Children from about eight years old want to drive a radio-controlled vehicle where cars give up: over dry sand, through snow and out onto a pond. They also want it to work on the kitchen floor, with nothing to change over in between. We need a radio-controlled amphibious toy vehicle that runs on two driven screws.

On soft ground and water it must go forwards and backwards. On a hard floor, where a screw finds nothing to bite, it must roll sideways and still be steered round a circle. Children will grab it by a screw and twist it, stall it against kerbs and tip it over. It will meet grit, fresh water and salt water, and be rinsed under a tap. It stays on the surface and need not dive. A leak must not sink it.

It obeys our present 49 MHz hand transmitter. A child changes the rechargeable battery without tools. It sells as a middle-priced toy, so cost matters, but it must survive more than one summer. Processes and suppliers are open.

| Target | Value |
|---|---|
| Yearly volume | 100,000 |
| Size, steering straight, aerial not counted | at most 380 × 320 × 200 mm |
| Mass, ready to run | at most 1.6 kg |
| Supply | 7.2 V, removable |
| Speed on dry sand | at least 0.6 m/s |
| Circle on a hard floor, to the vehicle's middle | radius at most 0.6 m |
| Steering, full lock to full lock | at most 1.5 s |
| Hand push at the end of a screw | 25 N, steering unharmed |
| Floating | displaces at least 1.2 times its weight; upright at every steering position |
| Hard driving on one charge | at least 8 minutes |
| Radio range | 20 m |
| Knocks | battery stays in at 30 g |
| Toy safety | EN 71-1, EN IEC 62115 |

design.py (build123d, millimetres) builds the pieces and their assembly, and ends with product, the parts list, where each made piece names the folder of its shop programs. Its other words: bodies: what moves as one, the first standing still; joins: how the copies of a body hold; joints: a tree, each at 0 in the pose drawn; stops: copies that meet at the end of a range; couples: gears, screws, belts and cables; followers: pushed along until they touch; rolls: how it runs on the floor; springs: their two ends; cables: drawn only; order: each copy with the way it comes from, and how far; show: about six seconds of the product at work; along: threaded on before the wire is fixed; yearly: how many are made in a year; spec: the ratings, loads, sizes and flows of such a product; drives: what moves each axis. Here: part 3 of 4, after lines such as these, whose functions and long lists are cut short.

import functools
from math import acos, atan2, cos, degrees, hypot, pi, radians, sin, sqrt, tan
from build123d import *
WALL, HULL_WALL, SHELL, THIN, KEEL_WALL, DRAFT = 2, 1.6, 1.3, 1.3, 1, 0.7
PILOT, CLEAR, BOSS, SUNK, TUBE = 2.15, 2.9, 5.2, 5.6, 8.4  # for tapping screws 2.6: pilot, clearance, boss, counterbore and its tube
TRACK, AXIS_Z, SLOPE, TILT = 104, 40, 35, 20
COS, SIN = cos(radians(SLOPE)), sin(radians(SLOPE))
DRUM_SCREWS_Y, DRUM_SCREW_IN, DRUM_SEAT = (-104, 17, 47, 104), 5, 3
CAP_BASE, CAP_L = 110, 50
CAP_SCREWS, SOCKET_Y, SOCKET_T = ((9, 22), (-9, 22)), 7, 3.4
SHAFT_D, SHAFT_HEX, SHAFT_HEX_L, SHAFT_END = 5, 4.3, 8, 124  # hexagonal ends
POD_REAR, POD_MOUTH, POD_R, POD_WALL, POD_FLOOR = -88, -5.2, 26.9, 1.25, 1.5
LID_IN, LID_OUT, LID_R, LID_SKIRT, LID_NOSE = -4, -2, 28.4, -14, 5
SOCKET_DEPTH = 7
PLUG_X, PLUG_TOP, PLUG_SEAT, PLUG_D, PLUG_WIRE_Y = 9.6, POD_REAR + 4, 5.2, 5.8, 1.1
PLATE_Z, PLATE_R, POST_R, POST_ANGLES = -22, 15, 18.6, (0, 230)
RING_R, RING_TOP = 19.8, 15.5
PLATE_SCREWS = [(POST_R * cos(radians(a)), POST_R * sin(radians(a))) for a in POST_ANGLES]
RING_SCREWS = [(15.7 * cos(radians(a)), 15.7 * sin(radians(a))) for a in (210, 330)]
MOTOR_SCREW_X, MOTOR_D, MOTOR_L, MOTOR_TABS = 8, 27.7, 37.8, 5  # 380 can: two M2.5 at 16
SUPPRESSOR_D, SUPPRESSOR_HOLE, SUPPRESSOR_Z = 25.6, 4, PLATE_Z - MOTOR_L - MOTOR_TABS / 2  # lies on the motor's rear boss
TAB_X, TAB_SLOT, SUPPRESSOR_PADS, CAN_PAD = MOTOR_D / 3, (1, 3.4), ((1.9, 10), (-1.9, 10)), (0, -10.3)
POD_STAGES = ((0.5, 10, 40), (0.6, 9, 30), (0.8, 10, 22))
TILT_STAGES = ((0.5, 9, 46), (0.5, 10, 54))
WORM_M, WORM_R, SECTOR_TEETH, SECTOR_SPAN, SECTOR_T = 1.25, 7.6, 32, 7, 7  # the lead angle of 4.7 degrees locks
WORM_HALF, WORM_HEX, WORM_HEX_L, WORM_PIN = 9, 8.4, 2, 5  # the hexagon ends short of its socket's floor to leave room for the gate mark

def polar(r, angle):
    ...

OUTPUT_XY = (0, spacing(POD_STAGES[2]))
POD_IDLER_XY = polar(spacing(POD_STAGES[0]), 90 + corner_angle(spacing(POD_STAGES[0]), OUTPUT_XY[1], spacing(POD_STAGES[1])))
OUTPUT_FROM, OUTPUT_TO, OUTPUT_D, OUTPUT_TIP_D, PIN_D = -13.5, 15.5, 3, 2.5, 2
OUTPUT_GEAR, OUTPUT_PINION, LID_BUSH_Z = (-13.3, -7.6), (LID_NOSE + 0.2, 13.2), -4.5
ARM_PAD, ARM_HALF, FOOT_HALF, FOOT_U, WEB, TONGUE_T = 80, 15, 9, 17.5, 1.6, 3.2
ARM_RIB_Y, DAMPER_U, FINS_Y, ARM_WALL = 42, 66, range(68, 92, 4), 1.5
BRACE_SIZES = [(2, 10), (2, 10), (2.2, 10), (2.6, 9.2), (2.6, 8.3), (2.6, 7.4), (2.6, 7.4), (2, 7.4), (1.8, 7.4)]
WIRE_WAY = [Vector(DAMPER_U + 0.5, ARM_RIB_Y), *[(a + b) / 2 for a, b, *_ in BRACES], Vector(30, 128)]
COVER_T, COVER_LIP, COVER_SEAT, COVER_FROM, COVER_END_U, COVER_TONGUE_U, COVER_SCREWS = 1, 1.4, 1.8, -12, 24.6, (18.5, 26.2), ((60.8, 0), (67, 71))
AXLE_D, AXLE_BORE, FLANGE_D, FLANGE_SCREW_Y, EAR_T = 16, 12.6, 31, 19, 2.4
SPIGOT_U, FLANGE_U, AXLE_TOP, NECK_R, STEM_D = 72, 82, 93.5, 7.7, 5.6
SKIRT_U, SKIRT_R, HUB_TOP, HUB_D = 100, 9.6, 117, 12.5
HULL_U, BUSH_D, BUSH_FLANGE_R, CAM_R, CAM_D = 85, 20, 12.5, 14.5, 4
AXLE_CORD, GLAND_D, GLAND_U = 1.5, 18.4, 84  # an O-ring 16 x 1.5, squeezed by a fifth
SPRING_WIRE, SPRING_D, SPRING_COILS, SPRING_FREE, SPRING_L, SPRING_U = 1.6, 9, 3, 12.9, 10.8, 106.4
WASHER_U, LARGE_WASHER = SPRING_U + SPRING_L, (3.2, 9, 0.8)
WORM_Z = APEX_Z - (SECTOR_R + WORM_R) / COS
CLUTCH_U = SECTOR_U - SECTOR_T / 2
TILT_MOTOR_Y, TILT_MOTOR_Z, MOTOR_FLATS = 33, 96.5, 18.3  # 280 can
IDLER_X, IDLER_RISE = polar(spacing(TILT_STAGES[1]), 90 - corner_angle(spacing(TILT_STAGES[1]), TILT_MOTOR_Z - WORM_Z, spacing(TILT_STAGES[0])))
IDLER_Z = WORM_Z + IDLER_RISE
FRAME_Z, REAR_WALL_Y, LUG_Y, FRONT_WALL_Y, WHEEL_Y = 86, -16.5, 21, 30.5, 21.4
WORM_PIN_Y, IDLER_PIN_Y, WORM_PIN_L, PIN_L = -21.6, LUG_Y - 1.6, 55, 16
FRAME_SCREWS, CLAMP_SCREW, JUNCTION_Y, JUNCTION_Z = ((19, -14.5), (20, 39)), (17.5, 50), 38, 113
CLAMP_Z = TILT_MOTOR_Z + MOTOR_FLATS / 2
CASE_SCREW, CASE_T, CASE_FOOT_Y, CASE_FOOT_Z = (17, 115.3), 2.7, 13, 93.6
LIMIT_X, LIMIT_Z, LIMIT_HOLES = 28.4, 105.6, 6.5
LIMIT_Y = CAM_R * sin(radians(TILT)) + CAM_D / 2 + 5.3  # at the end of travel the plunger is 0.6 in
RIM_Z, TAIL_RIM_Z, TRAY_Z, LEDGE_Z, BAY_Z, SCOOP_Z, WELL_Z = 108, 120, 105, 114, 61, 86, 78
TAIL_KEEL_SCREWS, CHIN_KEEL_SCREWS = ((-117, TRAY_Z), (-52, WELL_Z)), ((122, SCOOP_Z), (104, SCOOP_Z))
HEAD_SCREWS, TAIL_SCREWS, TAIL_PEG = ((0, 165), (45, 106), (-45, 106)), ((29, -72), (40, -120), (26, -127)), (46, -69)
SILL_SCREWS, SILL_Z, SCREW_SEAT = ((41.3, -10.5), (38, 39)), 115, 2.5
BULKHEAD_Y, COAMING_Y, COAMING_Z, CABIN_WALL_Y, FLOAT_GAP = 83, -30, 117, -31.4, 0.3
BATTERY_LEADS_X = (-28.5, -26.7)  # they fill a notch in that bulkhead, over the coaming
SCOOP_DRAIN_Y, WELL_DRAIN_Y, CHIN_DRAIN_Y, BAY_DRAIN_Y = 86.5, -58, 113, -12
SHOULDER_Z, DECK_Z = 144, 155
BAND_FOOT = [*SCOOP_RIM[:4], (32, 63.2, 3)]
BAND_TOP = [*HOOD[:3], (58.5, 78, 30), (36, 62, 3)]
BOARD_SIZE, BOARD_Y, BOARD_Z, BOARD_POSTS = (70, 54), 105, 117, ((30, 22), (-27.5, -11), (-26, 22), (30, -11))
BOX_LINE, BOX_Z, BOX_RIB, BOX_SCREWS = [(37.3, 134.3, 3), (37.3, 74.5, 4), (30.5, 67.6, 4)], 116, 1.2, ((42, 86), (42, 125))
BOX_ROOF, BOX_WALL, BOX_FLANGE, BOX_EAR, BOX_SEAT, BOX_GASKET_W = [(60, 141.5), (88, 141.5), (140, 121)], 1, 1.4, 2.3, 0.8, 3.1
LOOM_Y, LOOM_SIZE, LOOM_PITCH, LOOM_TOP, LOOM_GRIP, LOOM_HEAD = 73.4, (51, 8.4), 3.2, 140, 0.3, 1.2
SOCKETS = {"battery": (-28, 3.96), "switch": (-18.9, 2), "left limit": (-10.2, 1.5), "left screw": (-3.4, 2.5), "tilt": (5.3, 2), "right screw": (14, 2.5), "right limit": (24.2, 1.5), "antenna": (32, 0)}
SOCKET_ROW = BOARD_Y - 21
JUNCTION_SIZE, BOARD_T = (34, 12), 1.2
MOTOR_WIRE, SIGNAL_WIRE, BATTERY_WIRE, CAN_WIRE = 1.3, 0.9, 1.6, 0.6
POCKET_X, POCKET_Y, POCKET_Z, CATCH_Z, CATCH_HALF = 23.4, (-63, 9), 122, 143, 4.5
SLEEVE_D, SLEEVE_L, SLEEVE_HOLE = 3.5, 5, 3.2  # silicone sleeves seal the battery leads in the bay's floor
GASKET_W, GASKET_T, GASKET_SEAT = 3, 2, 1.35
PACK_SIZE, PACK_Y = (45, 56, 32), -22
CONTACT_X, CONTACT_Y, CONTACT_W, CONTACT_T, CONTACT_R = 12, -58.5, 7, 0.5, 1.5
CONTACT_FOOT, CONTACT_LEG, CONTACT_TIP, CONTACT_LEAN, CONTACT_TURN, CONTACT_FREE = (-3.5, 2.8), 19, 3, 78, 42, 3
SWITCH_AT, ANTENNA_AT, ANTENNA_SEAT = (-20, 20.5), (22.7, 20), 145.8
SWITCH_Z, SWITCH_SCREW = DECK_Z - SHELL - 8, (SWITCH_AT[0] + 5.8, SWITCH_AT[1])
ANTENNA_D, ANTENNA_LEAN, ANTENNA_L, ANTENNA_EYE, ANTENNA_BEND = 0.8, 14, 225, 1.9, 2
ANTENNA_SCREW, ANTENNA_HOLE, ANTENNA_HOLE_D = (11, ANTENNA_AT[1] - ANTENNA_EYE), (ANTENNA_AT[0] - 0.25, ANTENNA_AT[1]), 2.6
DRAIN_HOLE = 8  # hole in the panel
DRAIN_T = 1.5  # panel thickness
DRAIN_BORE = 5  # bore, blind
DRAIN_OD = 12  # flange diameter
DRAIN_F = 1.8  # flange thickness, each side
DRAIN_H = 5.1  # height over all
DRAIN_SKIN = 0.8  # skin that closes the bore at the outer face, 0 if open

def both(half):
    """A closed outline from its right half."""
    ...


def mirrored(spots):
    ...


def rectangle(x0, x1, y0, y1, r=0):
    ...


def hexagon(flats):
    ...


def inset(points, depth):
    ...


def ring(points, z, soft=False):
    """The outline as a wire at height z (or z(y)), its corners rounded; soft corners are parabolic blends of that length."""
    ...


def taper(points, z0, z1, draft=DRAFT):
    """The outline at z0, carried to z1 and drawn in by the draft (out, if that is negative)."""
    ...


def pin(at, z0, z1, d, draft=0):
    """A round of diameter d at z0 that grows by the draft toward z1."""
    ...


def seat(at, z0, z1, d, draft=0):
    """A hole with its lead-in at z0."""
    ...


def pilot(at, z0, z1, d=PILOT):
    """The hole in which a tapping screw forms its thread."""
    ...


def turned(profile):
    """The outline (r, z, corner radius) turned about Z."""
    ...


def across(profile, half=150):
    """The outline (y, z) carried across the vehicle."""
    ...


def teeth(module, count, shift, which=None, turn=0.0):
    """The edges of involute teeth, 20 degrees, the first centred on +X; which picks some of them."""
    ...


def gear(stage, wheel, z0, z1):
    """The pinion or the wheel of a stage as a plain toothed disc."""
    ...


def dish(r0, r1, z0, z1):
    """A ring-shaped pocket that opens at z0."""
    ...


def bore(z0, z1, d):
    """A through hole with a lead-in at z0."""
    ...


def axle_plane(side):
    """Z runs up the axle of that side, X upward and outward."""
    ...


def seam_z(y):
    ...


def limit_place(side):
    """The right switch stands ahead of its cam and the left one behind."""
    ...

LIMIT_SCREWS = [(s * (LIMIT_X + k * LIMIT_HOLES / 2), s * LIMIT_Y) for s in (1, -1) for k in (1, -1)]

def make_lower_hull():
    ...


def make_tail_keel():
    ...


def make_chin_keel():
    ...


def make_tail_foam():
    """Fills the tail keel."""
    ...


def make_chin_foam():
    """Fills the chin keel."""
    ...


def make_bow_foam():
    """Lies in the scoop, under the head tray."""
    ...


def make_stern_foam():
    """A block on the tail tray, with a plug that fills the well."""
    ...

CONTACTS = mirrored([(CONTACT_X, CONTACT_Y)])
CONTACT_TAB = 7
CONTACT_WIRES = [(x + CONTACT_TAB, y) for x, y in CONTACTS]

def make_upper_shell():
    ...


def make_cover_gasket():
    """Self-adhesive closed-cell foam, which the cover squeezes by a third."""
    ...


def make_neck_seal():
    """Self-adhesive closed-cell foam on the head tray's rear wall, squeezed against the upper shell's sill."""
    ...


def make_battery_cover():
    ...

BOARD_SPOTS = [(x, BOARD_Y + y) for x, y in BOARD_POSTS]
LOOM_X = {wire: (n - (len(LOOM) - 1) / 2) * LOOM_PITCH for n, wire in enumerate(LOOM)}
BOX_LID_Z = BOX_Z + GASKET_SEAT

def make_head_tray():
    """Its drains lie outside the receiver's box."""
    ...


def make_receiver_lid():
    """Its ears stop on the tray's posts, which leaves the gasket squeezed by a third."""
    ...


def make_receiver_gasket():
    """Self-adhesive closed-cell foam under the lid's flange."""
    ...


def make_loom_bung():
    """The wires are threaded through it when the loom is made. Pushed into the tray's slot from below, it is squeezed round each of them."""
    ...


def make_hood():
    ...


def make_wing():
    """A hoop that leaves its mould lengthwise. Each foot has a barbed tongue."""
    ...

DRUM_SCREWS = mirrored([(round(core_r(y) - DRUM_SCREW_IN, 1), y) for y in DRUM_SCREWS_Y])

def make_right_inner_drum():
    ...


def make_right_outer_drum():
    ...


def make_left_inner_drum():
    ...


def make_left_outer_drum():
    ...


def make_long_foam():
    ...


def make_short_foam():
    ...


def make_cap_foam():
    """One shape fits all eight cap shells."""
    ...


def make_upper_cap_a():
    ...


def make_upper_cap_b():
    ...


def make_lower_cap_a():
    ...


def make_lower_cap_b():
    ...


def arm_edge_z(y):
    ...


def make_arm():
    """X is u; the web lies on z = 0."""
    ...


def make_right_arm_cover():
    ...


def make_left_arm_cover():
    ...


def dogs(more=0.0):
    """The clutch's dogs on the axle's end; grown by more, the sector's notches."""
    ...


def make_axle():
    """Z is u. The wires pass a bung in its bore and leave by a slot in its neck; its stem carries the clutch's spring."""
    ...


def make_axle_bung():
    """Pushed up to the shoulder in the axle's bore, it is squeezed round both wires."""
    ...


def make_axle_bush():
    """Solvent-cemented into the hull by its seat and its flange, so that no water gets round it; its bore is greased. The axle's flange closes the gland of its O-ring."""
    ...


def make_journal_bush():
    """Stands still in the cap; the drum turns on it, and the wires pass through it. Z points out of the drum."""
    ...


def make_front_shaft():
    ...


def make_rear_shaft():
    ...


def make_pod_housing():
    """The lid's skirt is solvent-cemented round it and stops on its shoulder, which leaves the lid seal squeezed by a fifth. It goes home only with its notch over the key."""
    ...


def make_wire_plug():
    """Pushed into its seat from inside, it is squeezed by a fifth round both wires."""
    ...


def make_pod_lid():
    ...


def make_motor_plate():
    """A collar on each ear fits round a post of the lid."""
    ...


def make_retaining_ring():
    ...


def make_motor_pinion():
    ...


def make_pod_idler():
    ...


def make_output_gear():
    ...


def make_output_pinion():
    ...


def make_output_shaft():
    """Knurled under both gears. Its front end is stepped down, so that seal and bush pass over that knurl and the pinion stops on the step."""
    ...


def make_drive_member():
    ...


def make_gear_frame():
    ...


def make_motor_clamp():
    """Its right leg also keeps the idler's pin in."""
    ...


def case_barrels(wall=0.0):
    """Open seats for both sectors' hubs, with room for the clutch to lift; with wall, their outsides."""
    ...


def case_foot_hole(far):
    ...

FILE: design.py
def make_half_case():
    """Two of these close round the sectors' hubs, and each stands on the frame with a foot. The notch lets springs, washers and driver in. X is the vehicle's, Y its height."""
    (x, z), foot, toe = CASE_SCREW, CASE_FOOT_Z, CASE_FOOT_Y + 3.4
    with BuildPart() as case:
        add([body & taper(rectangle(-40, 40, 80, 130), 0, 12, 0) for body in case_barrels(WALL)])
        add(taper(both([(2.2, foot + 9.6, 0), (10.6, z - 1, 0), (x - 0.4, z + 3.2, 2), (x + 3.6, z + 3.2, 3), (x + 3.6, z - 1.4, 2), (x - 1.5, z - 4.1, 0), (7.3, foot + 4.6, 0), (4.2, foot + 0.3, 0)]), 0, CASE_T, 0))
        add(Solid.make_loft([ring(rectangle(-half, half, foot - lean, foot + CASE_T + lean), at) for half, lean, at in ((4.6, 0.1, 0), (4, -0.06, toe))], ruled=True))
        add(across([(foot + 1, 1), (foot + 9, 1), (foot + 9, 7), (foot + CASE_T, CASE_FOOT_Y - 2.8), (foot + 1, CASE_FOOT_Y - 2.8)]) & taper(rectangle(-1.2, 1.2, 80, 130), 0, toe, 0.6))
        add(pin((-x, z), 7.5, 1, BOSS, 1))
        add([*case_barrels(), pilot((-x, z), 0, 9), pin((x, z), -1, 3, CLEAR), case_foot_hole(foot - 1)], mode=Mode.SUBTRACT)
        add(pin((x, z), CASE_T, 12, SUNK - 0.2, 1), mode=Mode.SUBTRACT)
    return case.part


def make_sector():
    """Z is u. It turns the axle through the clutch's notches. Its feet bear on the hull when the vehicle is lifted, and its cam works a limit switch."""
    z0, z1 = CLUTCH_U, CLUTCH_U + SECTOR_T
    arc = teeth(WORM_M, SECTOR_TEETH, 0, range(-(SECTOR_SPAN // 2), SECTOR_SPAN // 2 + 1), 180 - SLOPE / SECTOR_TEETH)
    outline = Wire([*arc, *Wire.make_polygon([arc[-1] @ 1, (-2.5, -5), (-2.5, 5), arc[0] @ 0], close=False).edges()])
    with BuildPart() as sector:
        add(Solid.extrude(Face(outline), (0, 0, SECTOR_T)).moved(Pos(0, 0, z0)))
        add(taper([(*polar(10.2, 149), 0.8), (-10.6, 0, 9), (*polar(10.2, 209), 0.8), (*polar(16, 209), 0.8), (-17.2, 0, 14), (*polar(16, 149), 0.8)], z0, z1 - 2.4, 1), mode=Mode.SUBTRACT)
        add(turned([(0, SKIRT_U), (SKIRT_R - 0.05, SKIRT_U), (SKIRT_R, z0), (SKIRT_R - 0.05, SPRING_U), (HUB_D / 2 + 0.06, SPRING_U), (HUB_D / 2 - 0.04, HUB_TOP), (0, HUB_TOP)]))
        add([taper(rectangle(-16.6, -8, -1.3, 1.3), z1 - 1, z0, 0), taper(rectangle(-13.6, -8, -1.3, 1.3), z0, SKIRT_U, 0.6), taper([(8, -2.2), (CAM_R, -1.6), (CAM_R, 1.6), (8, 2.2)], z0, SKIRT_U, 1)])
        add([taper(rectangle(*sorted((s * 10.8, s * 13.4)), -1.25, 1.25), SKIRT_U, HULL_U + HULL_WALL + 0.2, 0.6) for s in (1, -1)])
        add(pin((CAM_R, 0), z0, 96, CAM_D + 0.1, -0.6))
        add([seat((0, 0), SKIRT_U, z0, 2 * NECK_R + 0.1, 0.55), bore(z0, SPRING_U + 1, STEM_D + 0.2), pin((0, 0), SPRING_U, HUB_TOP + 1, SPRING_D + 0.5, 0.55), *dogs(0.03)], mode=Mode.SUBTRACT)
    return sector.part


def make_clutch_spring():
    return sleeve(SPRING_D - 2 * SPRING_WIRE, SPRING_D, SPRING_L)


def make_worm():
    """One start, right-handed; a groove's middle lies toward -Y at z = 0."""
    lead, root, tip, neck = pi * WORM_M, WORM_R - 1.25 * WORM_M, WORM_R + WORM_M, 5.2
    half = lambda r: lead / 4 + 0.05 + (r - WORM_R) * tan(radians(20))
    with BuildSketch(Plane.XZ) as section:
        Polygon((root, -half(root)), (tip + 0.2, -half(tip + 0.2)), (tip + 0.2, half(tip + 0.2)), (root, half(root)), align=None)
    groove = Solid.sweep(section.sketch.face(), Edge.make_helix(lead, lead, WORM_R), is_frenet=True).rotate(Axis.Z, -90)
    with BuildPart() as worm:
        add(turned([(0, REAR_WALL_Y + 0.2), (neck, REAR_WALL_Y + 0.2), (neck, -WORM_HALF - 1), (tip, -WORM_HALF), (tip, WORM_HALF), (neck, WORM_HALF + 1), (neck, WHEEL_Y), (0, WHEEL_Y)]))
        for k in range(-3, 3):
            add(groove.moved(Pos(0, 0, k * lead)), mode=Mode.SUBTRACT)
        add(taper(hexagon(WORM_HEX), WHEEL_Y, WHEEL_Y + WORM_HEX_L, 0))
        add(bore(REAR_WALL_Y + 0.2, WHEEL_Y + 3, WORM_PIN + 0.2), mode=Mode.SUBTRACT)
    return worm.part


def make_worm_gear():
    with BuildPart() as wheel:
        add([gear(TILT_STAGES[1], True, WHEEL_Y, WHEEL_Y + 4), pin((0, 0), FRONT_WALL_Y - 0.1, WHEEL_Y + 4, WORM_PIN + 2.4, 1)])
        add([taper(hexagon(WORM_HEX + 0.1), WHEEL_Y, WHEEL_Y + 2.55, 0), bore(WHEEL_Y + 2.55, 32, WORM_PIN + 0.2), dish(6.8, 11, WHEEL_Y, WHEEL_Y + 2)], mode=Mode.SUBTRACT)
    return wheel.part


def make_tilt_idler():
    z, end = WHEEL_Y + 4.4, FRONT_WALL_Y - 0.6  # its hub takes no thrust, and ends short of the wall to leave room for the gate mark
    with BuildPart() as idler:
        add([gear(TILT_STAGES[1], False, LUG_Y + 0.1, z), gear(TILT_STAGES[0], True, z, z + 3.5), pin((0, 0), end, z + 3.5, 5, 1)])
        add([bore(end, LUG_Y, PIN_D + 0.1), dish(2.8, 9.1, z + 3.5, z + 1.8)], mode=Mode.SUBTRACT)
    return idler.part


def make_tilt_pinion():
    with BuildPart() as pinion:
        add(gear(TILT_STAGES[0], False, WHEEL_Y + 3.6, FRONT_WALL_Y - 0.5))
        add(bore(FRONT_WALL_Y - 0.5, WHEEL_Y, 1.96), mode=Mode.SUBTRACT)
    return pinion.part


# ---------------------------------------------------------------- Electrical pieces
def make_contact():
    """The origin is under its screw; the wire is soldered into the tab."""
    t, r = CONTACT_T, CONTACT_R + CONTACT_T / 2
    with BuildPart() as contact:
        with BuildSketch(Plane.YZ):
            with BuildLine():
                foot = Line((CONTACT_FOOT[0], t / 2), (CONTACT_FOOT[1], t / 2))
                heel = JernArc(foot @ 1, (1, 0), r, CONTACT_LEAN)
                leg = PolarLine(heel @ 1, CONTACT_LEG, CONTACT_LEAN)
                knee = JernArc(leg @ 1, leg % 1, r, CONTACT_TURN)
                PolarLine(knee @ 1, CONTACT_TIP, CONTACT_LEAN + CONTACT_TURN)
            trace(line_width=t)
        extrude(amount=CONTACT_W / 2, both=True)
        with BuildSketch():
            Polygon((0, CONTACT_FOOT[0]), (CONTACT_TAB + 2, CONTACT_FOOT[0]), (CONTACT_TAB + 2, 2), (0, 2), align=None)
        extrude(amount=t)
        add([pin((0, 0), -1, 1, 2.8), pin((CONTACT_TAB, 0), -1, 1, 1.7)], mode=Mode.SUBTRACT)
    return contact.part


ANTENNA_Z = ANTENNA_SEAT - ANTENNA_D / 2
ANTENNA_WAY = Vector(sin(radians(ANTENNA_LEAN)), 0, cos(radians(ANTENNA_LEAN)))
ANTENNA_KNEE = ANTENNA_AT[0] - ANTENNA_SCREW[0] - (DECK_Z - ANTENNA_Z) * tan(radians(ANTENNA_LEAN))
ANTENNA_FOOT = ANTENNA_KNEE - ANTENNA_BEND * tan(radians(90 - ANTENNA_LEAN) / 2)
ANTENNA_HOOK, ANTENNA_TIP = 190, (1.4, 1)
ANTENNA_END = Vector(ANTENNA_SCREW[0] + ANTENNA_KNEE, ANTENNA_AT[1], ANTENNA_Z) + ANTENNA_WAY * (ANTENNA_KNEE - ANTENNA_FOOT + ANTENNA_L)


def make_antenna():
    """Spring wire with an eye for its screw beside the origin, and a blunt head."""
    with BuildLine() as path:
        eye = CenterArc((0, -ANTENNA_EYE), ANTENNA_EYE, 90 + ANTENNA_HOOK, -ANTENNA_HOOK)
        foot = Line(eye @ 1, (ANTENNA_FOOT, 0))
        knee = TangentArc(foot @ 1, Vector(ANTENNA_KNEE, 0) + ANTENNA_WAY * (ANTENNA_KNEE - ANTENNA_FOOT), tangent=(1, 0, 0))
        whip = Line(knee @ 1, knee @ 1 + ANTENNA_WAY * ANTENNA_L)
    with BuildPart() as antenna:
        with BuildSketch(Plane(eye @ 0, z_dir=eye % 0)):
            Circle(ANTENNA_D / 2)
        sweep(path=path.wire())
        with BuildSketch(Plane(whip @ 1, z_dir=-ANTENNA_WAY)):
            Circle(ANTENNA_TIP[0] / 2)
        extrude(amount=ANTENNA_TIP[1])
    return antenna.part

def make_main_board():
    with BuildPart() as board:
        with BuildSketch():
            Rectangle(*BOARD_SIZE)
            with Locations(*BOARD_POSTS):
                Circle(CLEAR / 2, mode=Mode.SUBTRACT)
        extrude(amount=BOARD_T)
    return board.part


JUNCTION_HOLES = (((0, 0), CLEAR), ((-10.2, 0), 1.6))
JUNCTION_PADS = (-13.5, -6.8, 6.8, 13.5)


def make_suppressor_board():
    """Soldered onto the drive motor's tabs."""
    with BuildPart() as board:
        with BuildSketch():
            Circle(SUPPRESSOR_D / 2)
            Circle(SUPPRESSOR_HOLE / 2, mode=Mode.SUBTRACT)
            with Locations((TAB_X, 0), (-TAB_X, 0)):
                SlotOverall(TAB_SLOT[1], TAB_SLOT[0], rotation=90, mode=Mode.SUBTRACT)
        extrude(amount=BOARD_T)
    return board.part


def make_junction_board():
    with BuildPart() as board:
        with BuildSketch():
            Rectangle(*JUNCTION_SIZE)
            for at, d in JUNCTION_HOLES:
                with Locations(at):
                    Circle(d / 2, mode=Mode.SUBTRACT)
        extrude(amount=BOARD_T)
    return board.part


# ---------------------------------------------------------------- Bought parts
def can_motor(d, flats, length, tabs, shaft, boss, screws=()):
    with BuildPart() as motor:
        for wide, z0, z1 in ((d, 0, 5.8 - length), (d - 1, 5.8 - length, -length)):
            with BuildSketch(Plane.XY.offset(z0)):
                Circle(wide / 2)
                if flats:
                    Rectangle(wide + 1, flats + wide - d, mode=Mode.INTERSECT)
            extrude(amount=z1 - z0)
        fillet(motor.faces().sort_by(Axis.Z)[-1].edges(), 0.9)
        add([pin((0, 0), 0, 2, boss), pin((0, 0), -length, -length - tabs / 2, boss)])
        add([taper(rectangle(s * d / 3 - 0.2, s * d / 3 + 0.2, -d / 20, d / 20), -length, -length - tabs, 0) for s in (1, -1)])
        add([pin((0, 0), 3, -3, shaft + 0.04)] + [pin((x, 0), 1, -3.5, 2.5) for x in screws], mode=Mode.SUBTRACT)
    return motor.part


def steel_pin(d, z0, z1):
    with BuildPart() as rod:
        add(pin((0, 0), z0, z1, d))
        chamfer(rod.edges().filter_by(GeomType.CIRCLE), d / 10)
    return rod.part


def make_drive_motor():
    return can_motor(MOTOR_D, None, MOTOR_L, MOTOR_TABS, 2.3, 10, (MOTOR_SCREW_X, -MOTOR_SCREW_X))


def make_drive_rotor():
    return steel_pin(2.3, -2.9, 12)


def make_tilt_motor():
    return can_motor(24.2, MOTOR_FLATS, 30.8, 3.5, 2, 8)


def make_tilt_rotor():
    return steel_pin(2, -2.9, 10)


def make_limit_switch():
    with BuildPart() as case:
        add(taper(rectangle(-6.4, 6.4, -1.5, 5, 0.4), 0, 5.8, 0))
        add([taper(rectangle(x - 0.25, x + 0.25, -5, -1), 2.3, 3.5, 0) for x in (-5.08, 0, 5.08)])
        add([pin(at, -1, 7, 2) for at in mirrored([(LIMIT_HOLES / 2, 0)])] + [pin((-1.5, 2.9), -2.8, -6, 1.7).moved(Location(Plane.XZ))], mode=Mode.SUBTRACT)
    return case.part


def make_limit_plunger():
    with BuildPart() as plunger:
        add(pin((-1.5, 2.9), -3.8, -5.9, 1.6).moved(Location(Plane.XZ)))
        fillet(plunger.edges().group_by(Axis.Y)[-1], 0.3)
    return plunger.part


def make_power_switch():
    with BuildPart() as body:
        add(taper(rectangle(-3.45, 3.45, -6.35, 6.35), 0, 8, 0))
        add([taper(rectangle(-0.3, 0.3, y - 0.6, y + 0.6), 0, -3.2, 0) for y in (-4.7, 0, 4.7)])
        add(taper(rectangle(-1.55, 1.55, -4.02, 4.02), 5, 9, 0), mode=Mode.SUBTRACT)
    return body.part


def make_switch_lever():
    with BuildPart() as lever:
        add(taper(rectangle(-1.5, 1.5, 0, 4, 0.3), 5.02, 12, 0))
    return lever.part


def make_battery_pack():
    """The terminals lie on the upper block, so upside down they miss the contacts. Its two hinged blocks of three AA cells are drawn folded as one solid"""
    wide, long, high = PACK_SIZE
    with BuildPart() as pack:
        for z in (0, high / 2 + 0.2):
            with Locations((0, 0, z)):
                Box(wide, long, high / 2 - 0.2, align=(Align.CENTER, Align.CENTER, Align.MIN))
        fillet(pack.edges().filter_by(Axis.Y), 2.5)
        add(Solid.make_cylinder(3, 24, Plane((-12, long / 2 - 3, high / 2), z_dir=(1, 0, 0))))
        add([taper(rectangle(s * CONTACT_X - 4.5, s * CONTACT_X + 4.5, -long / 2, 2 - long / 2), high / 2 + 0.5, high - 5, 0) for s in (1, -1)])
    return pack.part


def screw(d, length, head, high, point):
    with BuildPart() as part:
        add(turned([(0, -length), (d * (0.1 if point > d / 2 else 0.38), -length), (d / 2, point - length), (d / 2, 0), (head / 2, 0), (head / 2, high * 0.5), (head / 3, high), (0, high)]))
        with Locations((0, 0, high)):
            for turn in (0, 90):
                Box(d, d / 4, high, rotation=(0, 0, turn), mode=Mode.SUBTRACT)
    return part.part


def tapping(d, length):
    return screw(d, length, 1.9 * d, 0.83 * d, 0.8 * d)


def sleeve(inside, outside, high):
    with BuildPart() as part:
        add(pin((0, 0), 0, high, outside) - pin((0, 0), -1, high + 1, inside))
    return part.part


def o_ring(inside, cord):
    with BuildPart() as part:
        Torus((inside + cord) / 2, cord / 2)
    return part.part


def make_antenna_grommet():
    """The wire leans in it."""
    r = ANTENNA_HOLE_D / 2 + 0.15
    with BuildPart() as grommet:
        add(turned([(0, -SHELL - 0.8), (r - 0.3, -SHELL - 0.8), (r, -SHELL), (r, 0), (2.5, 0), (2.5, 1.2, 0.8), (0, 1.2)]))
        add(Solid.make_cylinder(ANTENNA_D / 2, 8, Plane(Vector(ANTENNA_AT[0] - ANTENNA_HOLE[0], 0) - ANTENNA_WAY * 4, z_dir=ANTENNA_WAY)), mode=Mode.SUBTRACT)
    return grommet.part


def make_drain_grommet():
    with BuildPart() as grommet:
        with Locations((0, 0, DRAIN_F / 2), (0, 0, -DRAIN_T - DRAIN_F / 2)):
            Cylinder(DRAIN_OD / 2, DRAIN_F)
        fillet(grommet.edges(), 0.4 * DRAIN_F)
        with Locations((0, 0, -DRAIN_T / 2)):
            Cylinder(DRAIN_HOLE / 2, DRAIN_T)  # the groove that the panel sits in
        with Locations((0, 0, DRAIN_F - DRAIN_SKIN)):
            Cylinder(DRAIN_BORE / 2, DRAIN_H - DRAIN_SKIN, align=(Align.CENTER, Align.CENTER, Align.MAX), mode=Mode.SUBTRACT)
        rims = grommet.edges().filter_by(GeomType.CIRCLE).filter_by(lambda e: abs(e.radius - DRAIN_BORE / 2) < 0.01).sort_by(Axis.Z)
        fillet(rims[:1] if DRAIN_SKIN else rims, 0.2 * DRAIN_F)
    return grommet.part


def make_antenna_tip():
    """A soft cap over the wire's head."""
    d, high = ANTENNA_TIP
    with BuildPart() as tip:
        add(turned([(0, 2.5), (2, 2.5, 1.8), (2, -1.5, 3), (1.2, -4.5), (ANTENNA_D / 2, -4.5), (ANTENNA_D / 2, -high), (d / 2, -high), (d / 2, 0), (0, 0)]))
    return tip.part


# ---------------------------------------------------------------- Where things stand. Of two copies the first is the right one.
SIDES, NAME = (1, -1), {1: "right", -1: "left"}
UP, AHEAD = Vector(0, 0, 1), Vector(0, 1, 0)
inward = lambda s: Vector(-s * COS, 0, SIN)
outward = lambda s: Vector(s * SIN, 0, COS)
centre = lambda s: Vector(s * TRACK, 0, AXIS_Z)
pod_plane = lambda s, end=1: Location(Plane(centre(s), x_dir=inward(s), z_dir=AHEAD * end))
arm_plane = lambda s: Location(Plane(centre(s), x_dir=inward(s), z_dir=outward(s)))
drum_plane = lambda s, inner: Pos(centre(s)) * Rot(0, -90 * s if inner else 90 * s, 0)
lengthwise = lambda x, z, turn=0, y=0: Location(Plane((x, y, z), x_dir=(1, 0, 0), z_dir=AHEAD)) * Rot(0, 0, turn)
DOWNWARD = Rot(180, 0, 0)
CASES = [Location(Plane.XZ), Rot(0, 0, 180) * Location(Plane.XZ)]
SUPPRESSOR_AT = Pos(0, 0, SUPPRESSOR_Z) * Rot(0, 180, 0)
TILT_MOTOR_AT = lengthwise(0, TILT_MOTOR_Z, y=TILT_MOTOR_Y) * DOWNWARD
SWITCH_PLACE = Pos(*SWITCH_AT, SWITCH_Z)
NECK_FOOT, NECK_TOP = Vector(0, BAND_FOOT[-1][1], RIM_Z), Vector(0, BAND_TOP[-1][1], seam_z(BAND_TOP[-1][1]) - 0.6)
NECK_PLACE = Location(Plane(NECK_FOOT, x_dir=(1, 0, 0), z_dir=Vector(1, 0, 0).cross(NECK_TOP - NECK_FOOT))) * Pos(0, 0.2, 0)


def cap_plane(s, end, upper):
    z = outward(s) * upper
    return Location(Plane(centre(s) + AHEAD * (end * CAP_BASE), x_dir=(AHEAD * end).cross(z), z_dir=z))


def cap_sites(upper, hand):
    """Side and end of the two caps of that kind."""
    return [(s, -s * upper * hand) for s in SIDES]


def meshed(turn, own, other, at, toward):
    """How far a gear at 'toward' is turned, to mesh with one at 'at' that is turned by turn."""
    way = degrees(atan2(toward[1] - at[1], toward[0] - at[0]))
    return way + 180 + 180 / other - (turn - way) * own / other


def pod_turns(s):
    """Drive member, output shaft, idler and rotor."""
    member = s * (90 - SLOPE)
    output = meshed(member, POD_STAGES[2][2], POD_STAGES[2][1], (0, 0), OUTPUT_XY)
    idler = meshed(output, POD_STAGES[1][2], POD_STAGES[1][1], OUTPUT_XY, POD_IDLER_XY)
    return member, output, idler, meshed(idler, POD_STAGES[0][2], POD_STAGES[0][1], POD_IDLER_XY, (0, 0))


def in_pod(k, at=(0, 0), z=0):
    return [pod_plane(s) * Pos(*at, z) * Rot(0, 0, pod_turns(s)[k] if k is not None else 0) for s in SIDES]


IDLER_TURN = meshed(0, TILT_STAGES[1][2], TILT_STAGES[1][1], (0, -WORM_Z), (IDLER_X, -IDLER_Z))
PINION_TURN = meshed(IDLER_TURN, TILT_STAGES[0][2], TILT_STAGES[0][1], (IDLER_X, -IDLER_Z), (0, -TILT_MOTOR_Z))

# Each screw as (the job it does, where its head bears)
SCREWS = {
    "Short screw": [*[(f"plate {s}", pod_plane(s) * Pos(*at, PLATE_Z) * DOWNWARD) for s in SIDES for at in PLATE_SCREWS],
                    *[(f"ring {s}", pod_plane(s) * Pos(*at, RING_TOP)) for s in SIDES for at in RING_SCREWS],
                    *[(f"flange {s}", axle_plane(s) * Pos(0, k * FLANGE_SCREW_Y, ARM_PAD + EAR_T)) for s in SIDES for k in SIDES],
                    *[(f"cover {s}", arm_plane(s) * Pos(u, s * y, arm_edge_z(y) - COVER_SEAT) * DOWNWARD) for s in SIDES for u, y in COVER_SCREWS],
                    *[(f"case {k}", place * Pos(*CASE_SCREW, CASE_T)) for k, place in enumerate(CASES)],
                    *[("foot", Pos(0, s * CASE_FOOT_Y, CASE_FOOT_Z + CASE_T)) for s in SIDES],
                    *[("frame", Pos(*at, FRAME_Z)) for at in mirrored(FRAME_SCREWS)],
                    *[("clamp", Pos(*at, CLAMP_Z + WALL)) for at in mirrored([CLAMP_SCREW])],
                    ("junction", Pos(0, JUNCTION_Y, JUNCTION_Z + BOARD_T)),
                    *[("keel", Pos(0, y, z + HULL_WALL)) for y, z in TAIL_KEEL_SCREWS + CHIN_KEEL_SCREWS],
                    *[("board", Pos(*at, BOARD_Z + BOARD_T)) for at in BOARD_SPOTS],
                    *[("box", Pos(*at, BOX_LID_Z + BOX_EAR)) for at in mirrored(BOX_SCREWS)],
                    *[("contact", Pos(*at, POCKET_Z + CONTACT_T)) for at in CONTACTS],
                    ("antenna", Pos(*ANTENNA_SCREW, ANTENNA_SEAT - ANTENNA_D) * DOWNWARD),
                    ("switch", Pos(*SWITCH_SCREW, SWITCH_Z - 0.5) * DOWNWARD),
                    *[("sill", Pos(*at, RIM_Z + SCREW_SEAT)) for at in mirrored(SILL_SCREWS)],
                    *[("tail", Pos(*at, TAIL_RIM_Z - SCREW_SEAT) * DOWNWARD) for at in mirrored(TAIL_SCREWS)]],
    "Long screw": [*[(f"drum {s}", drum_plane(s, True) * Pos(*at, DRUM_SEAT)) for s in SIDES for at in DRUM_SCREWS],
                   *[(f"cap {s}", cap_plane(s, end, -1) * Pos(*at, TONGUE_T / 2 + WALL)) for s in SIDES for end in SIDES for at in CAP_SCREWS],
                   *[(f"sector {s}", axle_plane(s) * Pos(0, 0, WASHER_U + LARGE_WASHER[2])) for s in SIDES],
                   *[("head", Pos(*at, RIM_Z - SCREW_SEAT) * DOWNWARD) for at in HEAD_SCREWS]],
    "Motor screw": [(f"motor {s}", pod_plane(s) * Pos(k * MOTOR_SCREW_X, 0, PLATE_Z + WALL)) for s in SIDES for k in SIDES],
    "Switch screw": [("limit", Pos(*at, LIMIT_Z + 5.8)) for at in LIMIT_SCREWS],
}

if __name__ == "__main__":
    def copies(piece, places):
        return [place * piece for place in places]

    sites = lambda name: [place for _, place in SCREWS[name]]
    on_axle = lambda u: [axle_plane(s) * Pos(0, 0, u) for s in SIDES]
    halves = [drum_plane(s, inner) for s in SIDES for inner in (True, False)]
    assembly = Compound(children=[
        Pos() * make_lower_hull(),  # Lower hull-1
        Pos() * make_upper_shell(),  # Upper shell-1
        Pos() * make_head_tray(),  # Head tray-1
        Pos() * make_hood(),  # Hood-1
        Pos() * make_receiver_lid(),  # Receiver lid-1
        Pos(0, 0, BOX_LID_Z - GASKET_T) * make_receiver_gasket(),  # Receiver gasket-1
        Pos() * make_loom_bung(),  # Loom bung-1
        Pos() * make_battery_cover(),  # Battery cover-1
        Pos() * make_wing(),  # Wing-1
        Pos() * make_tail_keel(),  # Tail keel-1
        Pos() * make_chin_keel(),  # Chin keel-1
        Pos() * make_tail_foam(),  # Tail foam-1
        Pos() * make_chin_foam(),  # Chin foam-1
        Pos() * make_bow_foam(),  # Bow foam-1
        Pos() * make_stern_foam(),  # Stern foam-1
        Pos(0, BAY_DRAIN_Y, BAY_Z) * DOWNWARD * make_drain_grommet(),  # Drain plug-1
        Pos(0, 0, DECK_Z - GASKET_SEAT) * make_cover_gasket(),  # Cover gasket-1
        NECK_PLACE * make_neck_seal(),  # Neck seal-1
        Pos() * make_gear_frame(),  # Gear frame-1
        Pos() * make_motor_clamp(),  # Motor clamp-1
        *copies(make_half_case(), CASES),  # Half case
        TILT_MOTOR_AT * make_tilt_motor(),  # Tilt motor-1
        TILT_MOTOR_AT * make_tilt_rotor(),  # Tilt rotor-1
        lengthwise(0, TILT_MOTOR_Z, PINION_TURN) * make_tilt_pinion(),  # Tilt pinion-1
        lengthwise(IDLER_X, IDLER_Z, IDLER_TURN) * make_tilt_idler(),  # Tilt idler-1
        lengthwise(0, WORM_Z) * make_worm_gear(),  # Worm gear-1
        lengthwise(0, WORM_Z) * make_worm(),  # Worm-1
        lengthwise(0, WORM_Z, y=WORM_PIN_Y) * steel_pin(WORM_PIN, 0, WORM_PIN_L),  # Worm pin-1
        *copies(steel_pin(PIN_D, 0, PIN_L), [*in_pod(None, POD_IDLER_XY, LID_IN + 0.6 - PIN_L), lengthwise(IDLER_X, IDLER_Z, y=IDLER_PIN_Y)]),  # Gear pin
        *copies(make_sector(), map(axle_plane, SIDES)),  # Sector
        *copies(make_clutch_spring(), on_axle(SPRING_U)),  # Clutch spring
        *copies(sleeve(*LARGE_WASHER), on_axle(WASHER_U)),  # Clutch washer
        Pos(*SWITCH_SCREW, SWITCH_Z - 0.5) * sleeve(2.7, 6, 0.5),  # Washer-1
        *copies(make_axle(), map(axle_plane, SIDES)),  # Axle
        *copies(make_axle_bush(), map(axle_plane, SIDES)),  # Axle bush
        *copies(o_ring(AXLE_D, AXLE_CORD), on_axle((FLANGE_U + GLAND_U) / 2)),  # Axle seal
        *copies(make_axle_bung(), map(axle_plane, SIDES)),  # Axle bung
        *copies(make_arm(), map(arm_plane, SIDES)),  # Arm
        arm_plane(1) * make_right_arm_cover(),  # Right arm cover-1
        arm_plane(-1) * make_left_arm_cover(),  # Left arm cover-1
        *copies(make_upper_cap_a(), [cap_plane(*site, 1) for site in cap_sites(1, 1)]),  # Upper cap A
        *copies(make_upper_cap_b(), [cap_plane(*site, 1) for site in cap_sites(1, -1)]),  # Upper cap B
        *copies(make_lower_cap_a(), [cap_plane(*site, -1) for site in cap_sites(-1, 1)]),  # Lower cap A
        *copies(make_lower_cap_b(), [cap_plane(*site, -1) for site in cap_sites(-1, -1)]),  # Lower cap B
        drum_plane(1, True) * make_right_inner_drum(),  # Right inner drum-1
        drum_plane(1, False) * make_right_outer_drum(),  # Right outer drum-1
        drum_plane(-1, True) * make_left_inner_drum(),  # Left inner drum-1
        drum_plane(-1, False) * make_left_outer_drum(),  # Left outer drum-1
        *copies(make_long_foam(), halves),  # Long foam
        *copies(make_short_foam(), halves),  # Short foam
        *copies(make_cap_foam(), [cap_plane(s, end, upper) for s in SIDES for upper in SIDES for end in SIDES]),  # Cap foam
        *copies(make_journal_bush(), [pod_plane(s, end) for s in SIDES for end in SIDES]),  # Journal bush
        *copies(make_front_shaft(), in_pod(None, z=LID_NOSE - SOCKET_DEPTH)),  # Front shaft
        *copies(make_rear_shaft(), in_pod(None, z=-SHAFT_END)),  # Rear shaft
        *copies(make_pod_housing(), in_pod(None)),  # Pod housing
        *copies(make_pod_lid(), in_pod(None)),  # Pod lid
        *copies(make_motor_plate(), in_pod(None)),  # Motor plate
        *copies(make_retaining_ring(), in_pod(None)),  # Retaining ring
        *copies(make_drive_motor(), in_pod(None, z=PLATE_Z)),  # Drive motor
        *copies(make_drive_rotor(), in_pod(3, z=PLATE_Z)),  # Drive rotor
        *copies(make_suppressor_board(), [pod_plane(s) * SUPPRESSOR_AT for s in SIDES]),  # Suppressor board
        *copies(make_motor_pinion(), in_pod(3)),  # Motor pinion
        *copies(make_pod_idler(), in_pod(2, POD_IDLER_XY)),  # Pod idler
        *copies(make_output_gear(), in_pod(1, OUTPUT_XY)),  # Output gear
        *copies(make_output_shaft(), in_pod(1, OUTPUT_XY)),  # Output shaft
        *copies(make_output_pinion(), in_pod(1, OUTPUT_XY)),  # Output pinion
        *copies(make_drive_member(), in_pod(0)),  # Drive member
        *copies(sleeve(3.03, 6, 4), in_pod(None, OUTPUT_XY, LID_BUSH_Z)),  # Output bush
        *copies(o_ring(3, 1), in_pod(None, OUTPUT_XY, LID_BUSH_Z - 0.65)),  # Shaft seal
        *copies(o_ring(51, 1.5), in_pod(None, z=(POD_MOUTH + LID_IN) / 2)),  # Lid seal
        *copies(make_wire_plug(), in_pod(None, (PLUG_X, 0))),  # Wire plug
        *copies(make_limit_switch(), map(limit_place, SIDES)),  # Limit switch
        *copies(make_limit_plunger(), map(limit_place, SIDES)),  # Limit plunger
        SWITCH_PLACE * make_power_switch(),  # Power switch-1
        SWITCH_PLACE * make_switch_lever(),  # Switch lever-1
        Pos(0, BOARD_Y, BOARD_Z) * make_main_board(),  # Main board-1
        Pos(0, JUNCTION_Y, JUNCTION_Z) * make_junction_board(),  # Junction board-1
        Pos(0, PACK_Y, POCKET_Z) * make_battery_pack(),  # Battery pack-1
        *copies(make_contact(), [Pos(*at, POCKET_Z) for at in CONTACTS]),  # Contact
        *copies(sleeve(BATTERY_WIRE, SLEEVE_D, SLEEVE_L), [Pos(*at, POCKET_Z - SLEEVE_L) for at in CONTACT_WIRES]),  # Lead sleeve
        Pos(ANTENNA_SCREW[0], ANTENNA_AT[1], ANTENNA_Z) * make_antenna(),  # Antenna-1
        Location(Plane(ANTENNA_END, z_dir=ANTENNA_WAY)) * make_antenna_tip(),  # Antenna tip-1
        Pos(*ANTENNA_HOLE, DECK_Z) * make_antenna_grommet(),  # Antenna grommet-1
        *copies(tapping(2.6, 8), sites("Short screw")),  # Short screw
        *copies(tapping(2.6, 12), sites("Long screw")),  # Long screw
        *copies(screw(2.5, 5, 5, 2.1, 0.3), sites("Motor screw")),  # Motor screw
        *copies(tapping(1.7, 10), sites("Switch screw")),  # Switch screw
    ])


# ---------------------------------------------------------------- The product
def screws(*jobs):
    return [f"{name}-{k + 1}" for name, sites in SCREWS.items() for k, (job, _) in enumerate(sites) if job in jobs]


def of(s, *names):
    return [f"{name}-{SIDES.index(s) + 1}" for name in names]


def pair(s, name):
    return [f"{name}-{2 * SIDES.index(s) + k}" for k in (1, 2)]


def cap_foams(s):
    return [f"Cap foam-{4 * SIDES.index(s) + k}" for k in (1, 2, 3, 4)]


def drum(s, which):
    return f"{NAME[s].title()} {which} drum-1"


def arm_cover_of(s):
    return f"{NAME[s].title()} arm cover-1"


def put(names, way=None, travel=30):
    return {"put": [names] if isinstance(names, str) else names, **({"from": list(way), "travel": travel} if way else {})}


def group(name, steps, way=None, travel=30):
    return [{"group": name, "steps": steps}, put("@" + name, way, travel)]


def pontoon_steps(s):
    n, side = NAME[s], Vector(s, 0, 0)
    one = lambda name, way=None, travel=30: put(of(s, name), way, travel)
    half = lambda which, k, way: group(f"{n} {which} half", [put(drum(s, which)), put([pair(s, "Long foam")[k], pair(s, "Short foam")[k]], -way, 40)], way, 50)
    cap_half = lambda level, letter, upper, k: group(f"{n} {level.lower()} cap {letter}", [one(f"{level} cap {letter}"), put(cap_foams(s)[k], -outward(s) * upper)], outward(s) * upper, 45)
    caps = lambda level, upper: [step for letter, hand in zip("AB", SIDES) for step in cap_half(level, letter, upper, 2 * SIDES.index(upper) + SIDES.index(-s * upper * hand))]
    return [one("Pod lid"), *group(f"{n} output", [one("Output shaft"), one("Output gear", -AHEAD)], -AHEAD, 45),
            one("Shaft seal", AHEAD), one("Output bush", AHEAD), one("Output pinion", AHEAD),  # with an anvil behind the shaft, while the pod is open
            one("Gear pin", -AHEAD), one("Pod idler", -AHEAD),
            *group(f"{n} motor", [put(of(s, "Drive motor", "Drive rotor")), one("Motor pinion", AHEAD), one("Suppressor board", -AHEAD), one("Motor plate", AHEAD), put(screws(f"motor {s}"), AHEAD)], -AHEAD),
            put(screws(f"plate {s}"), -AHEAD, 60), one("Lid seal", -AHEAD, 70),
            *group(f"{n} housing", [one("Pod housing"), one("Wire plug", AHEAD, 90)], -AHEAD, 75),
            one("Retaining ring", AHEAD), put(screws(f"ring {s}"), AHEAD), one("Front shaft", AHEAD), one("Rear shaft", -AHEAD),
            one("Drive member", AHEAD, 130), put(pair(s, "Journal bush")[0], AHEAD), put(pair(s, "Journal bush")[1], -AHEAD),
            *half("outer", 1, side), *half("inner", 0, -side), put(screws(f"drum {s}"), -side, 45),
            *caps("Lower", -1),
            *group(f"{n} arm unit", [one("Arm"), *group(f"{n} axle", [one("Axle"), one("Axle bung", -inward(s))], inward(s)), put(screws(f"flange {s}"), inward(s), 45),
                                     put(arm_cover_of(s), -outward(s)), put(screws(f"cover {s}"), -outward(s))], outward(s), 60),
            *caps("Upper", 1), put(screws(f"cap {s}"), -outward(s), 45)]


ORDER = [
    put("Lower hull-1"), put("Drain plug-1", -UP),
    *[step for end in ("Tail", "Chin") for step in group(f"{end.lower()} keel", [put(f"{end} keel-1"), put(f"{end} foam-1", UP, 50)], -UP, 50)], put(screws("keel"), UP, 50),
    *group("tilt gearbox", [put("Gear frame-1"), *group("worm", [put("Worm-1"), put("Worm gear-1", AHEAD)], -UP, 45), put("Worm pin-1", AHEAD, 80),
                            {"put": ["Tilt idler-1"], "path": [list(Vector(IDLER_X, 0, IDLER_RISE).normalized() * 1.3), [0, 0, 45]]}, put("Gear pin-3", AHEAD, 45),
                            *group("tilt motor", [put(["Tilt motor-1", "Tilt rotor-1"]), put("Tilt pinion-1", -AHEAD)], AHEAD, 40),
                            *[put(of(s, "Sector"), UP, 50) for s in SIDES],
                            {"put": ["Half case-1"], "path": [[0, -6.45, 0], [0, 0, 40]]}, {"put": ["Half case-2"], "path": [[0, 6.45, 0], [0, 0, 40]]},
                            put(screws("case 0"), -AHEAD, 40), put(screws("case 1"), AHEAD, 80), put(screws("foot"), UP, 40)], UP, 60),
    put(screws("frame"), UP, 50),
    *[step for s in SIDES for step in [put(of(s, "Axle bush"), -inward(s)), put(of(s, "Axle seal"), -inward(s)), *group(f"{NAME[s]} pontoon", pontoon_steps(s), -inward(s), 60),
                                       put(of(s, "Clutch spring"), inward(s), 50), put(of(s, "Clutch washer"), inward(s), 40), put(screws(f"sector {s}"), inward(s), 50)]],
    put("Motor clamp-1", UP), put(screws("clamp"), UP), put("Junction board-1", UP), put(screws("junction"), UP),
    *[put(of(s, "Limit switch", "Limit plunger"), UP) for s in SIDES], put(screws("limit"), UP), put(["Stern foam-1", "Bow foam-1"], UP, 50),
    *group("top", [put("Upper shell-1"), put(["Power switch-1", "Switch lever-1"], -UP, 60), put("Washer-1", -UP, 50), put("Antenna grommet-1", UP),
                   put("Antenna-1", -ANTENNA_WAY, 280), put(screws("switch", "antenna"), -UP, 50),
                   put(["Lead sleeve-1", "Lead sleeve-2"], UP, 45), put(["Contact-1", "Contact-2"], UP, 45), put(screws("contact"), UP, 45), put("Cover gasket-1", UP), put("Wing-1", UP), put("Antenna tip-1", ANTENNA_WAY)], UP, 40),
    put(screws("sill"), UP, 50), put(screws("tail"), -UP, 30),
    *group("receiver", [put("Head tray-1"), put("Neck seal-1", -AHEAD), put("Loom bung-1", -UP), put("Main board-1", UP, 45), put(screws("board"), UP, 45)], UP, 70),
    *group("lid", [put("Receiver lid-1"), put("Receiver gasket-1", -UP)], UP, 50), put(screws("box"), UP, 50),
    put("Hood-1", UP, 70), put(screws("head"), -UP, 30), put("Battery pack-1", UP, 45), put("Battery cover-1", UP)]


def lead(d, colour, *stretches):
    """A wire through points (body, x, y, z) whose corners are bends of a little over three diameters' radius."""
    points = [(p[0], Vector(*p[1:])) for stretch in stretches for p in stretch]
    ways = [(b - a).normalized() for (_, a), (_, b) in zip(points, points[1:])]
    through = [(*points[0], ways[0])]
    for (body, at), before, after in zip(points[1:], ways, ways[1:]):
        reach = 3.2 * d * tan(radians(before.get_angle(after)) / 2) + 0.3
        through += [(body, at - before * reach, before), (body, at + after * reach, after)]
    return {"d": d, "finish": f"{colour} plastic", "through": [[body, list(at), list(way)] for body, at, way in [*through, (*points[-1], ways[-1])]]}


fixed = lambda *points: [("body", *p) for p in points]


def from_socket(name, k, z):
    """Up from the board, over its rear edge and down through the bung to the height z."""
    x0, x = SOCKETS[name][0] + k * SOCKETS[name][1], LOOM_X[name, k]
    return fixed((x0, SOCKET_ROW, BOARD_Z + BOARD_T), (x0, SOCKET_ROW, LOOM_TOP), (x, LOOM_Y, LOOM_TOP), (x, LOOM_Y, z))


def on_suppressor(s, at, z):
    return (f"{NAME[s]} arm", *(pod_plane(s) * SUPPRESSOR_AT * Pos(*at, z)).position)


def screw_leads(s, k, colour):
    """Main board to junction board, and from there through axle, arm, rear cap and journal to the motor's suppressor board."""
    pad, top, arm, off = s * JUNCTION_PADS[2 + k], JUNCTION_Z + BOARD_T + MOTOR_WIRE / 2, f"{NAME[s]} arm", 1.4 * k - 0.7
    apart = (2 * k - 1) * PLUG_WIRE_Y - off
    at = lambda body, u, y, w: (body, *(centre(s) + inward(s) * u + AHEAD * y + outward(s) * (w + off)))
    feed = lead(MOTOR_WIRE, colour, from_socket(f"{NAME[s]} screw", k if s > 0 else 1 - k, 102.4), fixed((s * (13.6 + 1.5 * k), 66 + 0.9 * k, 102.4), (s * (13.6 + 1.5 * k), 60, 103), (s * (10.5 + 3 * k), 56.5, 109), (pad, 50.5, 109.4), (pad, 46.3, top), (pad, JUNCTION_Y + 2, top)))
    loop = fixed((pad, JUNCTION_Y - 2, top), (pad, 28, top), (24 + 1.5 * k, 14, top + 0.6), (24 + 1.5 * k, -15, top + 0.6)) if s > 0 else fixed((pad, JUNCTION_Y - 2, top), (pad, 27, top), (-19 - 1.5 * k, 15, top))
    beside = inset([(DAMPER_U, 0), *[(p.X, p.Y) for p in WIRE_WAY], (0, 128)], off)[1:-2]
    way = [(98.8, -s * 15, 0), (98.8, 0, 0), (91, 0, apart), (81, 0, apart), (74, 0, -3), (DAMPER_U, 0, -3.4), (DAMPER_U, -26, -3.4),
           *[(u, -y, -deep - 0.9 - off) for (u, y, _), (_, deep) in zip(beside, [BRACE_SIZES[0], *BRACE_SIZES])], (WIRE_WAY[-1].X, -128, -7.5), (19, -128, -3.4),
           (13, -122.5, -3.4), (8, -117.5, -1.5), (4.6, -114.5, 0), (4.6, -102, 0), (PLUG_X, -93, apart), (PLUG_X, -80, apart)]
    end = [on_suppressor(s, SUPPRESSOR_PADS[k if s < 0 else 1 - k], z) for z in (8, BOARD_T)]
    return [feed, lead(MOTOR_WIRE, colour, loop, [at("body" if n == 0 else arm, *p) for n, p in enumerate(way)], end)]

def body_leads(k):
    dx, pins, z = 1.1 * k, -5.08 * k, LIMIT_Z + 2.9  # a limit switch's leads go to its middle lug (NO) and to the one at the plunger's end (COM)
    contact, x, over_coaming = CONTACT_WIRES[1 - k], BATTERY_LEADS_X[k], COAMING_Z + BATTERY_WIRE / 2 + 0.1
    return [lead(BATTERY_WIRE, ("red", "black")[k], from_socket("battery", k, 101.4),
                 fixed((-24 + 1.8 * k, 60, 101.4), (-25.5 + 1.8 * k, 53, 104.5), (x, 40, 104.5), (x, 21, over_coaming), (x, -39.5 + 2 * k, over_coaming), (contact[0], -46, 111), (*contact, 111), (*contact, POCKET_Z + CONTACT_T))),
            lead(SIGNAL_WIRE, "green", from_socket("switch", k, 102), fixed((-21 + dx, 60, 102), (-24.5 + dx, 48, 102), (-24 + dx, 36, 108), (SWITCH_AT[0], SWITCH_AT[1] + 4.7 * k, 128), (SWITCH_AT[0], SWITCH_AT[1] + 4.7 * k, SWITCH_Z - 2.5))),
            lead(SIGNAL_WIRE, "blue", from_socket("left limit", k, 99.6), fixed((-19 + 1.5 * k, 61, 99.6), (-28 + 1.5 * k, 50, 100), (-31.5 + dx, 26, 104), (-30.8 + dx, 12, 114.2), (-30.8 + dx, -14, 114.2 + dx), (-LIMIT_X + pins * 0.8, -23, 116), (-LIMIT_X + pins, -23, z), (-LIMIT_X + pins, -LIMIT_Y - 4.5, z))),
            lead(SIGNAL_WIRE, "blue", from_socket("right limit", k, 102), fixed((20 + dx, 60, 102), (25 + dx, 48, 102), (LIMIT_X - pins, 28, z), (LIMIT_X - pins, LIMIT_Y + 4.5, z))),
            lead(MOTOR_WIRE, ("orange", "black")[k], from_socket("tilt", k, 98), fixed((-8 + 16 * k, TILT_MOTOR_Y + 33.6, TILT_MOTOR_Z)))]


WHITE, BLACK, CREAM, RED, POM = "#f3eedc plastic", "#121212 plastic", "#e9dfb8 plastic", "#d5203c plastic", "acetal (POM)"
MADE = {"ABS": {WHITE: ["Lower hull", "Upper shell", "Head tray", "Hood", "Receiver lid", "Battery cover"], RED: ["Pod housing", "Pod lid"], CREAM: ["Axle bush"],
                BLACK: ["Motor clamp", "Right arm cover", "Left arm cover", "Upper cap A", "Upper cap B", "Lower cap A", "Lower cap B"]},
        "PP impact-modified": {BLACK: ["Wing", "Tail keel", "Chin keel", "Right inner drum", "Right outer drum", "Left inner drum", "Left outer drum"]},
        "PP-GF30": {BLACK: ["Arm"]},
        "PA6-GF30": {BLACK: ["Axle", "Gear frame", "Half case", "Motor plate"], CREAM: ["Sector"]},
        POM: {CREAM: ["Worm", "Worm gear", "Tilt pinion", "Motor pinion", "Output gear", "Output pinion"], BLACK: ["Retaining ring", "Journal bush"]},
        "PA6": {CREAM: ["Tilt idler", "Pod idler"], BLACK: ["Drive member"]},
        "foam": {"white foam": ["Long foam", "Short foam", "Cap foam", "Tail foam", "Chin foam", "Bow foam", "Stern foam"],  # closed-cell, 30 g a litre
                 "black foam": ["Cover gasket", "Receiver gasket", "Neck seal"]},
        "rubber NBR": {"black rubber": ["Wire plug", "Axle bung", "Loom bung"]},
        "stainless steel 304": {"stainless steel": ["Front shaft", "Rear shaft", "Output shaft", "Clutch spring"]},
        "phosphor bronze": {"nickel": ["Contact"]}, "stainless spring steel 301": {"stainless steel": ["Antenna"]}, "FR4": {"green": ["Main board", "Junction board", "Suppressor board"]}}
DRIVE_MOTOR, TILT_MOTOR = "small brushed DC motor 380, 6 V, 15000 rpm, with a self-resetting thermal fuse (PTC) in its end bell", "small brushed DC motor 280, 12 V, 9500 rpm"  # ordered with knurled shaft ends, drawn plain
LIMIT_SWITCH, POWER_SWITCH = "sealed microswitch 12.8 x 6.5 x 5.8 with pin plunger and solder lugs, 1 A 30 V", "sealed on/off slide switch 12.7 x 6.9 with solder lugs, 4 mm travel, 0.5 A 30 V"
PIECES = {name: {"folder": name.lower().replace(" ", "_"), "material": material, "finish": finish, **({"flexible": True} if name == "Contact" else {})}
          for material, looks in MADE.items() for finish, names in looks.items() for name in names} | {
    "Drive motor": {"bought": DRIVE_MOTOR, "material": "steel", "finish": "zinc steel", "grams": 70.2,
                    "threads": [{"male": False, "d": 2.5, "pitch": 0.45, "from": [x, 0, 0], "to": [x, 0, -3]} for x in (MOTOR_SCREW_X, -MOTOR_SCREW_X)]},
    "Drive rotor": {"bought": DRIVE_MOTOR, "material": "steel", "finish": "steel", "grams": 0.48},
    "Tilt motor": {"bought": TILT_MOTOR, "material": "steel", "finish": "zinc steel", "grams": 41.5},
    "Tilt rotor": {"bought": TILT_MOTOR, "material": "steel", "finish": "steel", "grams": 0.3},
    "Limit switch": {"bought": LIMIT_SWITCH, "material": "pbt", "finish": "black plastic", "grams": 0.52},
    "Limit plunger": {"bought": LIMIT_SWITCH, "material": "pbt", "finish": "red plastic", "grams": 0.01},
    "Power switch": {"bought": POWER_SWITCH, "material": "zinc steel", "finish": "zinc steel", "grams": 1.54},
    "Switch lever": {"bought": POWER_SWITCH, "material": "pom", "finish": "black plastic", "grams": 0.3},
    "Battery pack": {"bought": "folding NiMH battery pack 7.2 V 700 mAh, six AA cells with thermal fuse", "material": "ABS", "finish": "dark grey plastic", "grams": 160},
    "Output bush": {"bought": "sintered bronze bush 3 x 6 x 4", "material": "sintered bronze", "finish": "bronze", "grams": 0.6},
    "Antenna tip": {"bought": "soft push-on safety tip 4 x 7 for antenna wire", "material": "TPE", "finish": "black rubber", "grams": 0.07},
    "Antenna grommet": {"bought": "rubber grommet for a 2.6 mm hole, bore 0.8, 1.3 mm panel", "material": "silicone", "finish": "white rubber", "grams": 0.04},
    "Lead sleeve": {"bought": "silicone sleeve 1.6 x 3.5 x 5", "material": "silicone", "finish": "white rubber", "grams": 0.04},
    "Drain plug": {"bought": "rubber grommet, blind, for an 8 mm hole, 8 x 5, 1.5 mm panel", "material": "rubber", "finish": "black rubber", "grams": 0.52, "flexible": True},
    "Clutch washer": {"bought": "large or penny washer ISO7093 M3, 9 x 0.8, zinc steel", "material": "steel", "finish": "zinc steel", "grams": 0.35},
    **{name: {"bought": standard} for name, standard in {
        "Shaft seal": "ORING 3x1", "Lid seal": "ORING 51x1.5", "Axle seal": "ORING 16x1.5", "Worm pin": "ISO2338 5x55", "Gear pin": "ISO2338 2x16", "Washer": "ISO7089 M2.5",
        "Motor screw": "ISO7045 M2.5x5"}.items()},  # the motor screws have a locking patch, drawn plain
    **{name: {"bought": standard, "material": "stainless steel 304", "finish": "stainless steel"} for name, standard in {
        "Short screw": "TAPPING 2.6x8", "Long screw": "TAPPING 2.6x12", "Switch screw": "TAPPING 1.7x10"}.items()}}


def side_bodies(s):
    n = NAME[s]
    return {f"{n} arm": [*of(s, "Arm", "Axle", "Axle bung", "Sector", "Clutch spring", "Clutch washer", "Upper cap A", "Upper cap B", "Lower cap A", "Lower cap B", "Front shaft", "Rear shaft", "Pod housing", "Pod lid", "Motor plate",
                             "Retaining ring", "Drive motor", "Suppressor board", "Gear pin", "Output bush", "Shaft seal", "Lid seal", "Wire plug"),
                         arm_cover_of(s), *pair(s, "Journal bush"), *cap_foams(s), *screws(*[f"{job} {s}" for job in ("plate", "ring", "flange", "cover", "cap", "sector", "motor")])],
            f"{n} screw": [drum(s, "inner"), drum(s, "outer"), *pair(s, "Long foam"), *pair(s, "Short foam"), *of(s, "Drive member"), *screws(f"drum {s}")],
            f"{n} output": of(s, "Output shaft", "Output gear", "Output pinion"), f"{n} idler": of(s, "Pod idler"),
            f"{n} rotor": of(s, "Drive rotor", "Motor pinion"), f"{n} plunger": of(s, "Limit plunger")}


def hinge(name, on, at, axis=AHEAD, **more):
    return {"name": name, "type": "hinge", "on": on, "moves": name, "at": list(at), "axis": list(axis), **more}


def side_joints(s):
    n = NAME[s]
    spot = lambda at, z: (pod_plane(s) * Pos(*at, z)).position
    return [hinge(f"{n} arm", "body", centre(s) + inward(s) * (HULL_U + 2), inward(s) * s, range=[-TILT, TILT]), hinge(f"{n} screw", f"{n} arm", centre(s)),
            hinge(f"{n} output", f"{n} arm", spot(OUTPUT_XY, 0)), hinge(f"{n} idler", f"{n} arm", spot(POD_IDLER_XY, -12)), hinge(f"{n} rotor", f"{n} arm", spot((0, 0), PLATE_Z)),
            {"name": f"{n} plunger", "type": "slide", "on": "body", "moves": f"{n} plunger", "at": list((limit_place(s) * Pos(-1.5, 5.9, 2.9)).position), "axis": [0, s, 0], "range": [0, 0.7]}]


def spur(follows, drive, stage, pinion, wheel):
    return {"follows": follows, "drive": drive, "ratio": -stage[2] / stage[1], "between": [pinion, wheel]}


def side_couples(s):
    n = NAME[s]
    return [spur(f"{n} output", f"{n} screw", POD_STAGES[2], *of(s, "Output pinion", "Drive member")), spur(f"{n} idler", f"{n} output", POD_STAGES[1], *of(s, "Pod idler", "Output gear")),
            spur(f"{n} rotor", f"{n} idler", POD_STAGES[0], *of(s, "Motor pinion", "Pod idler"))]
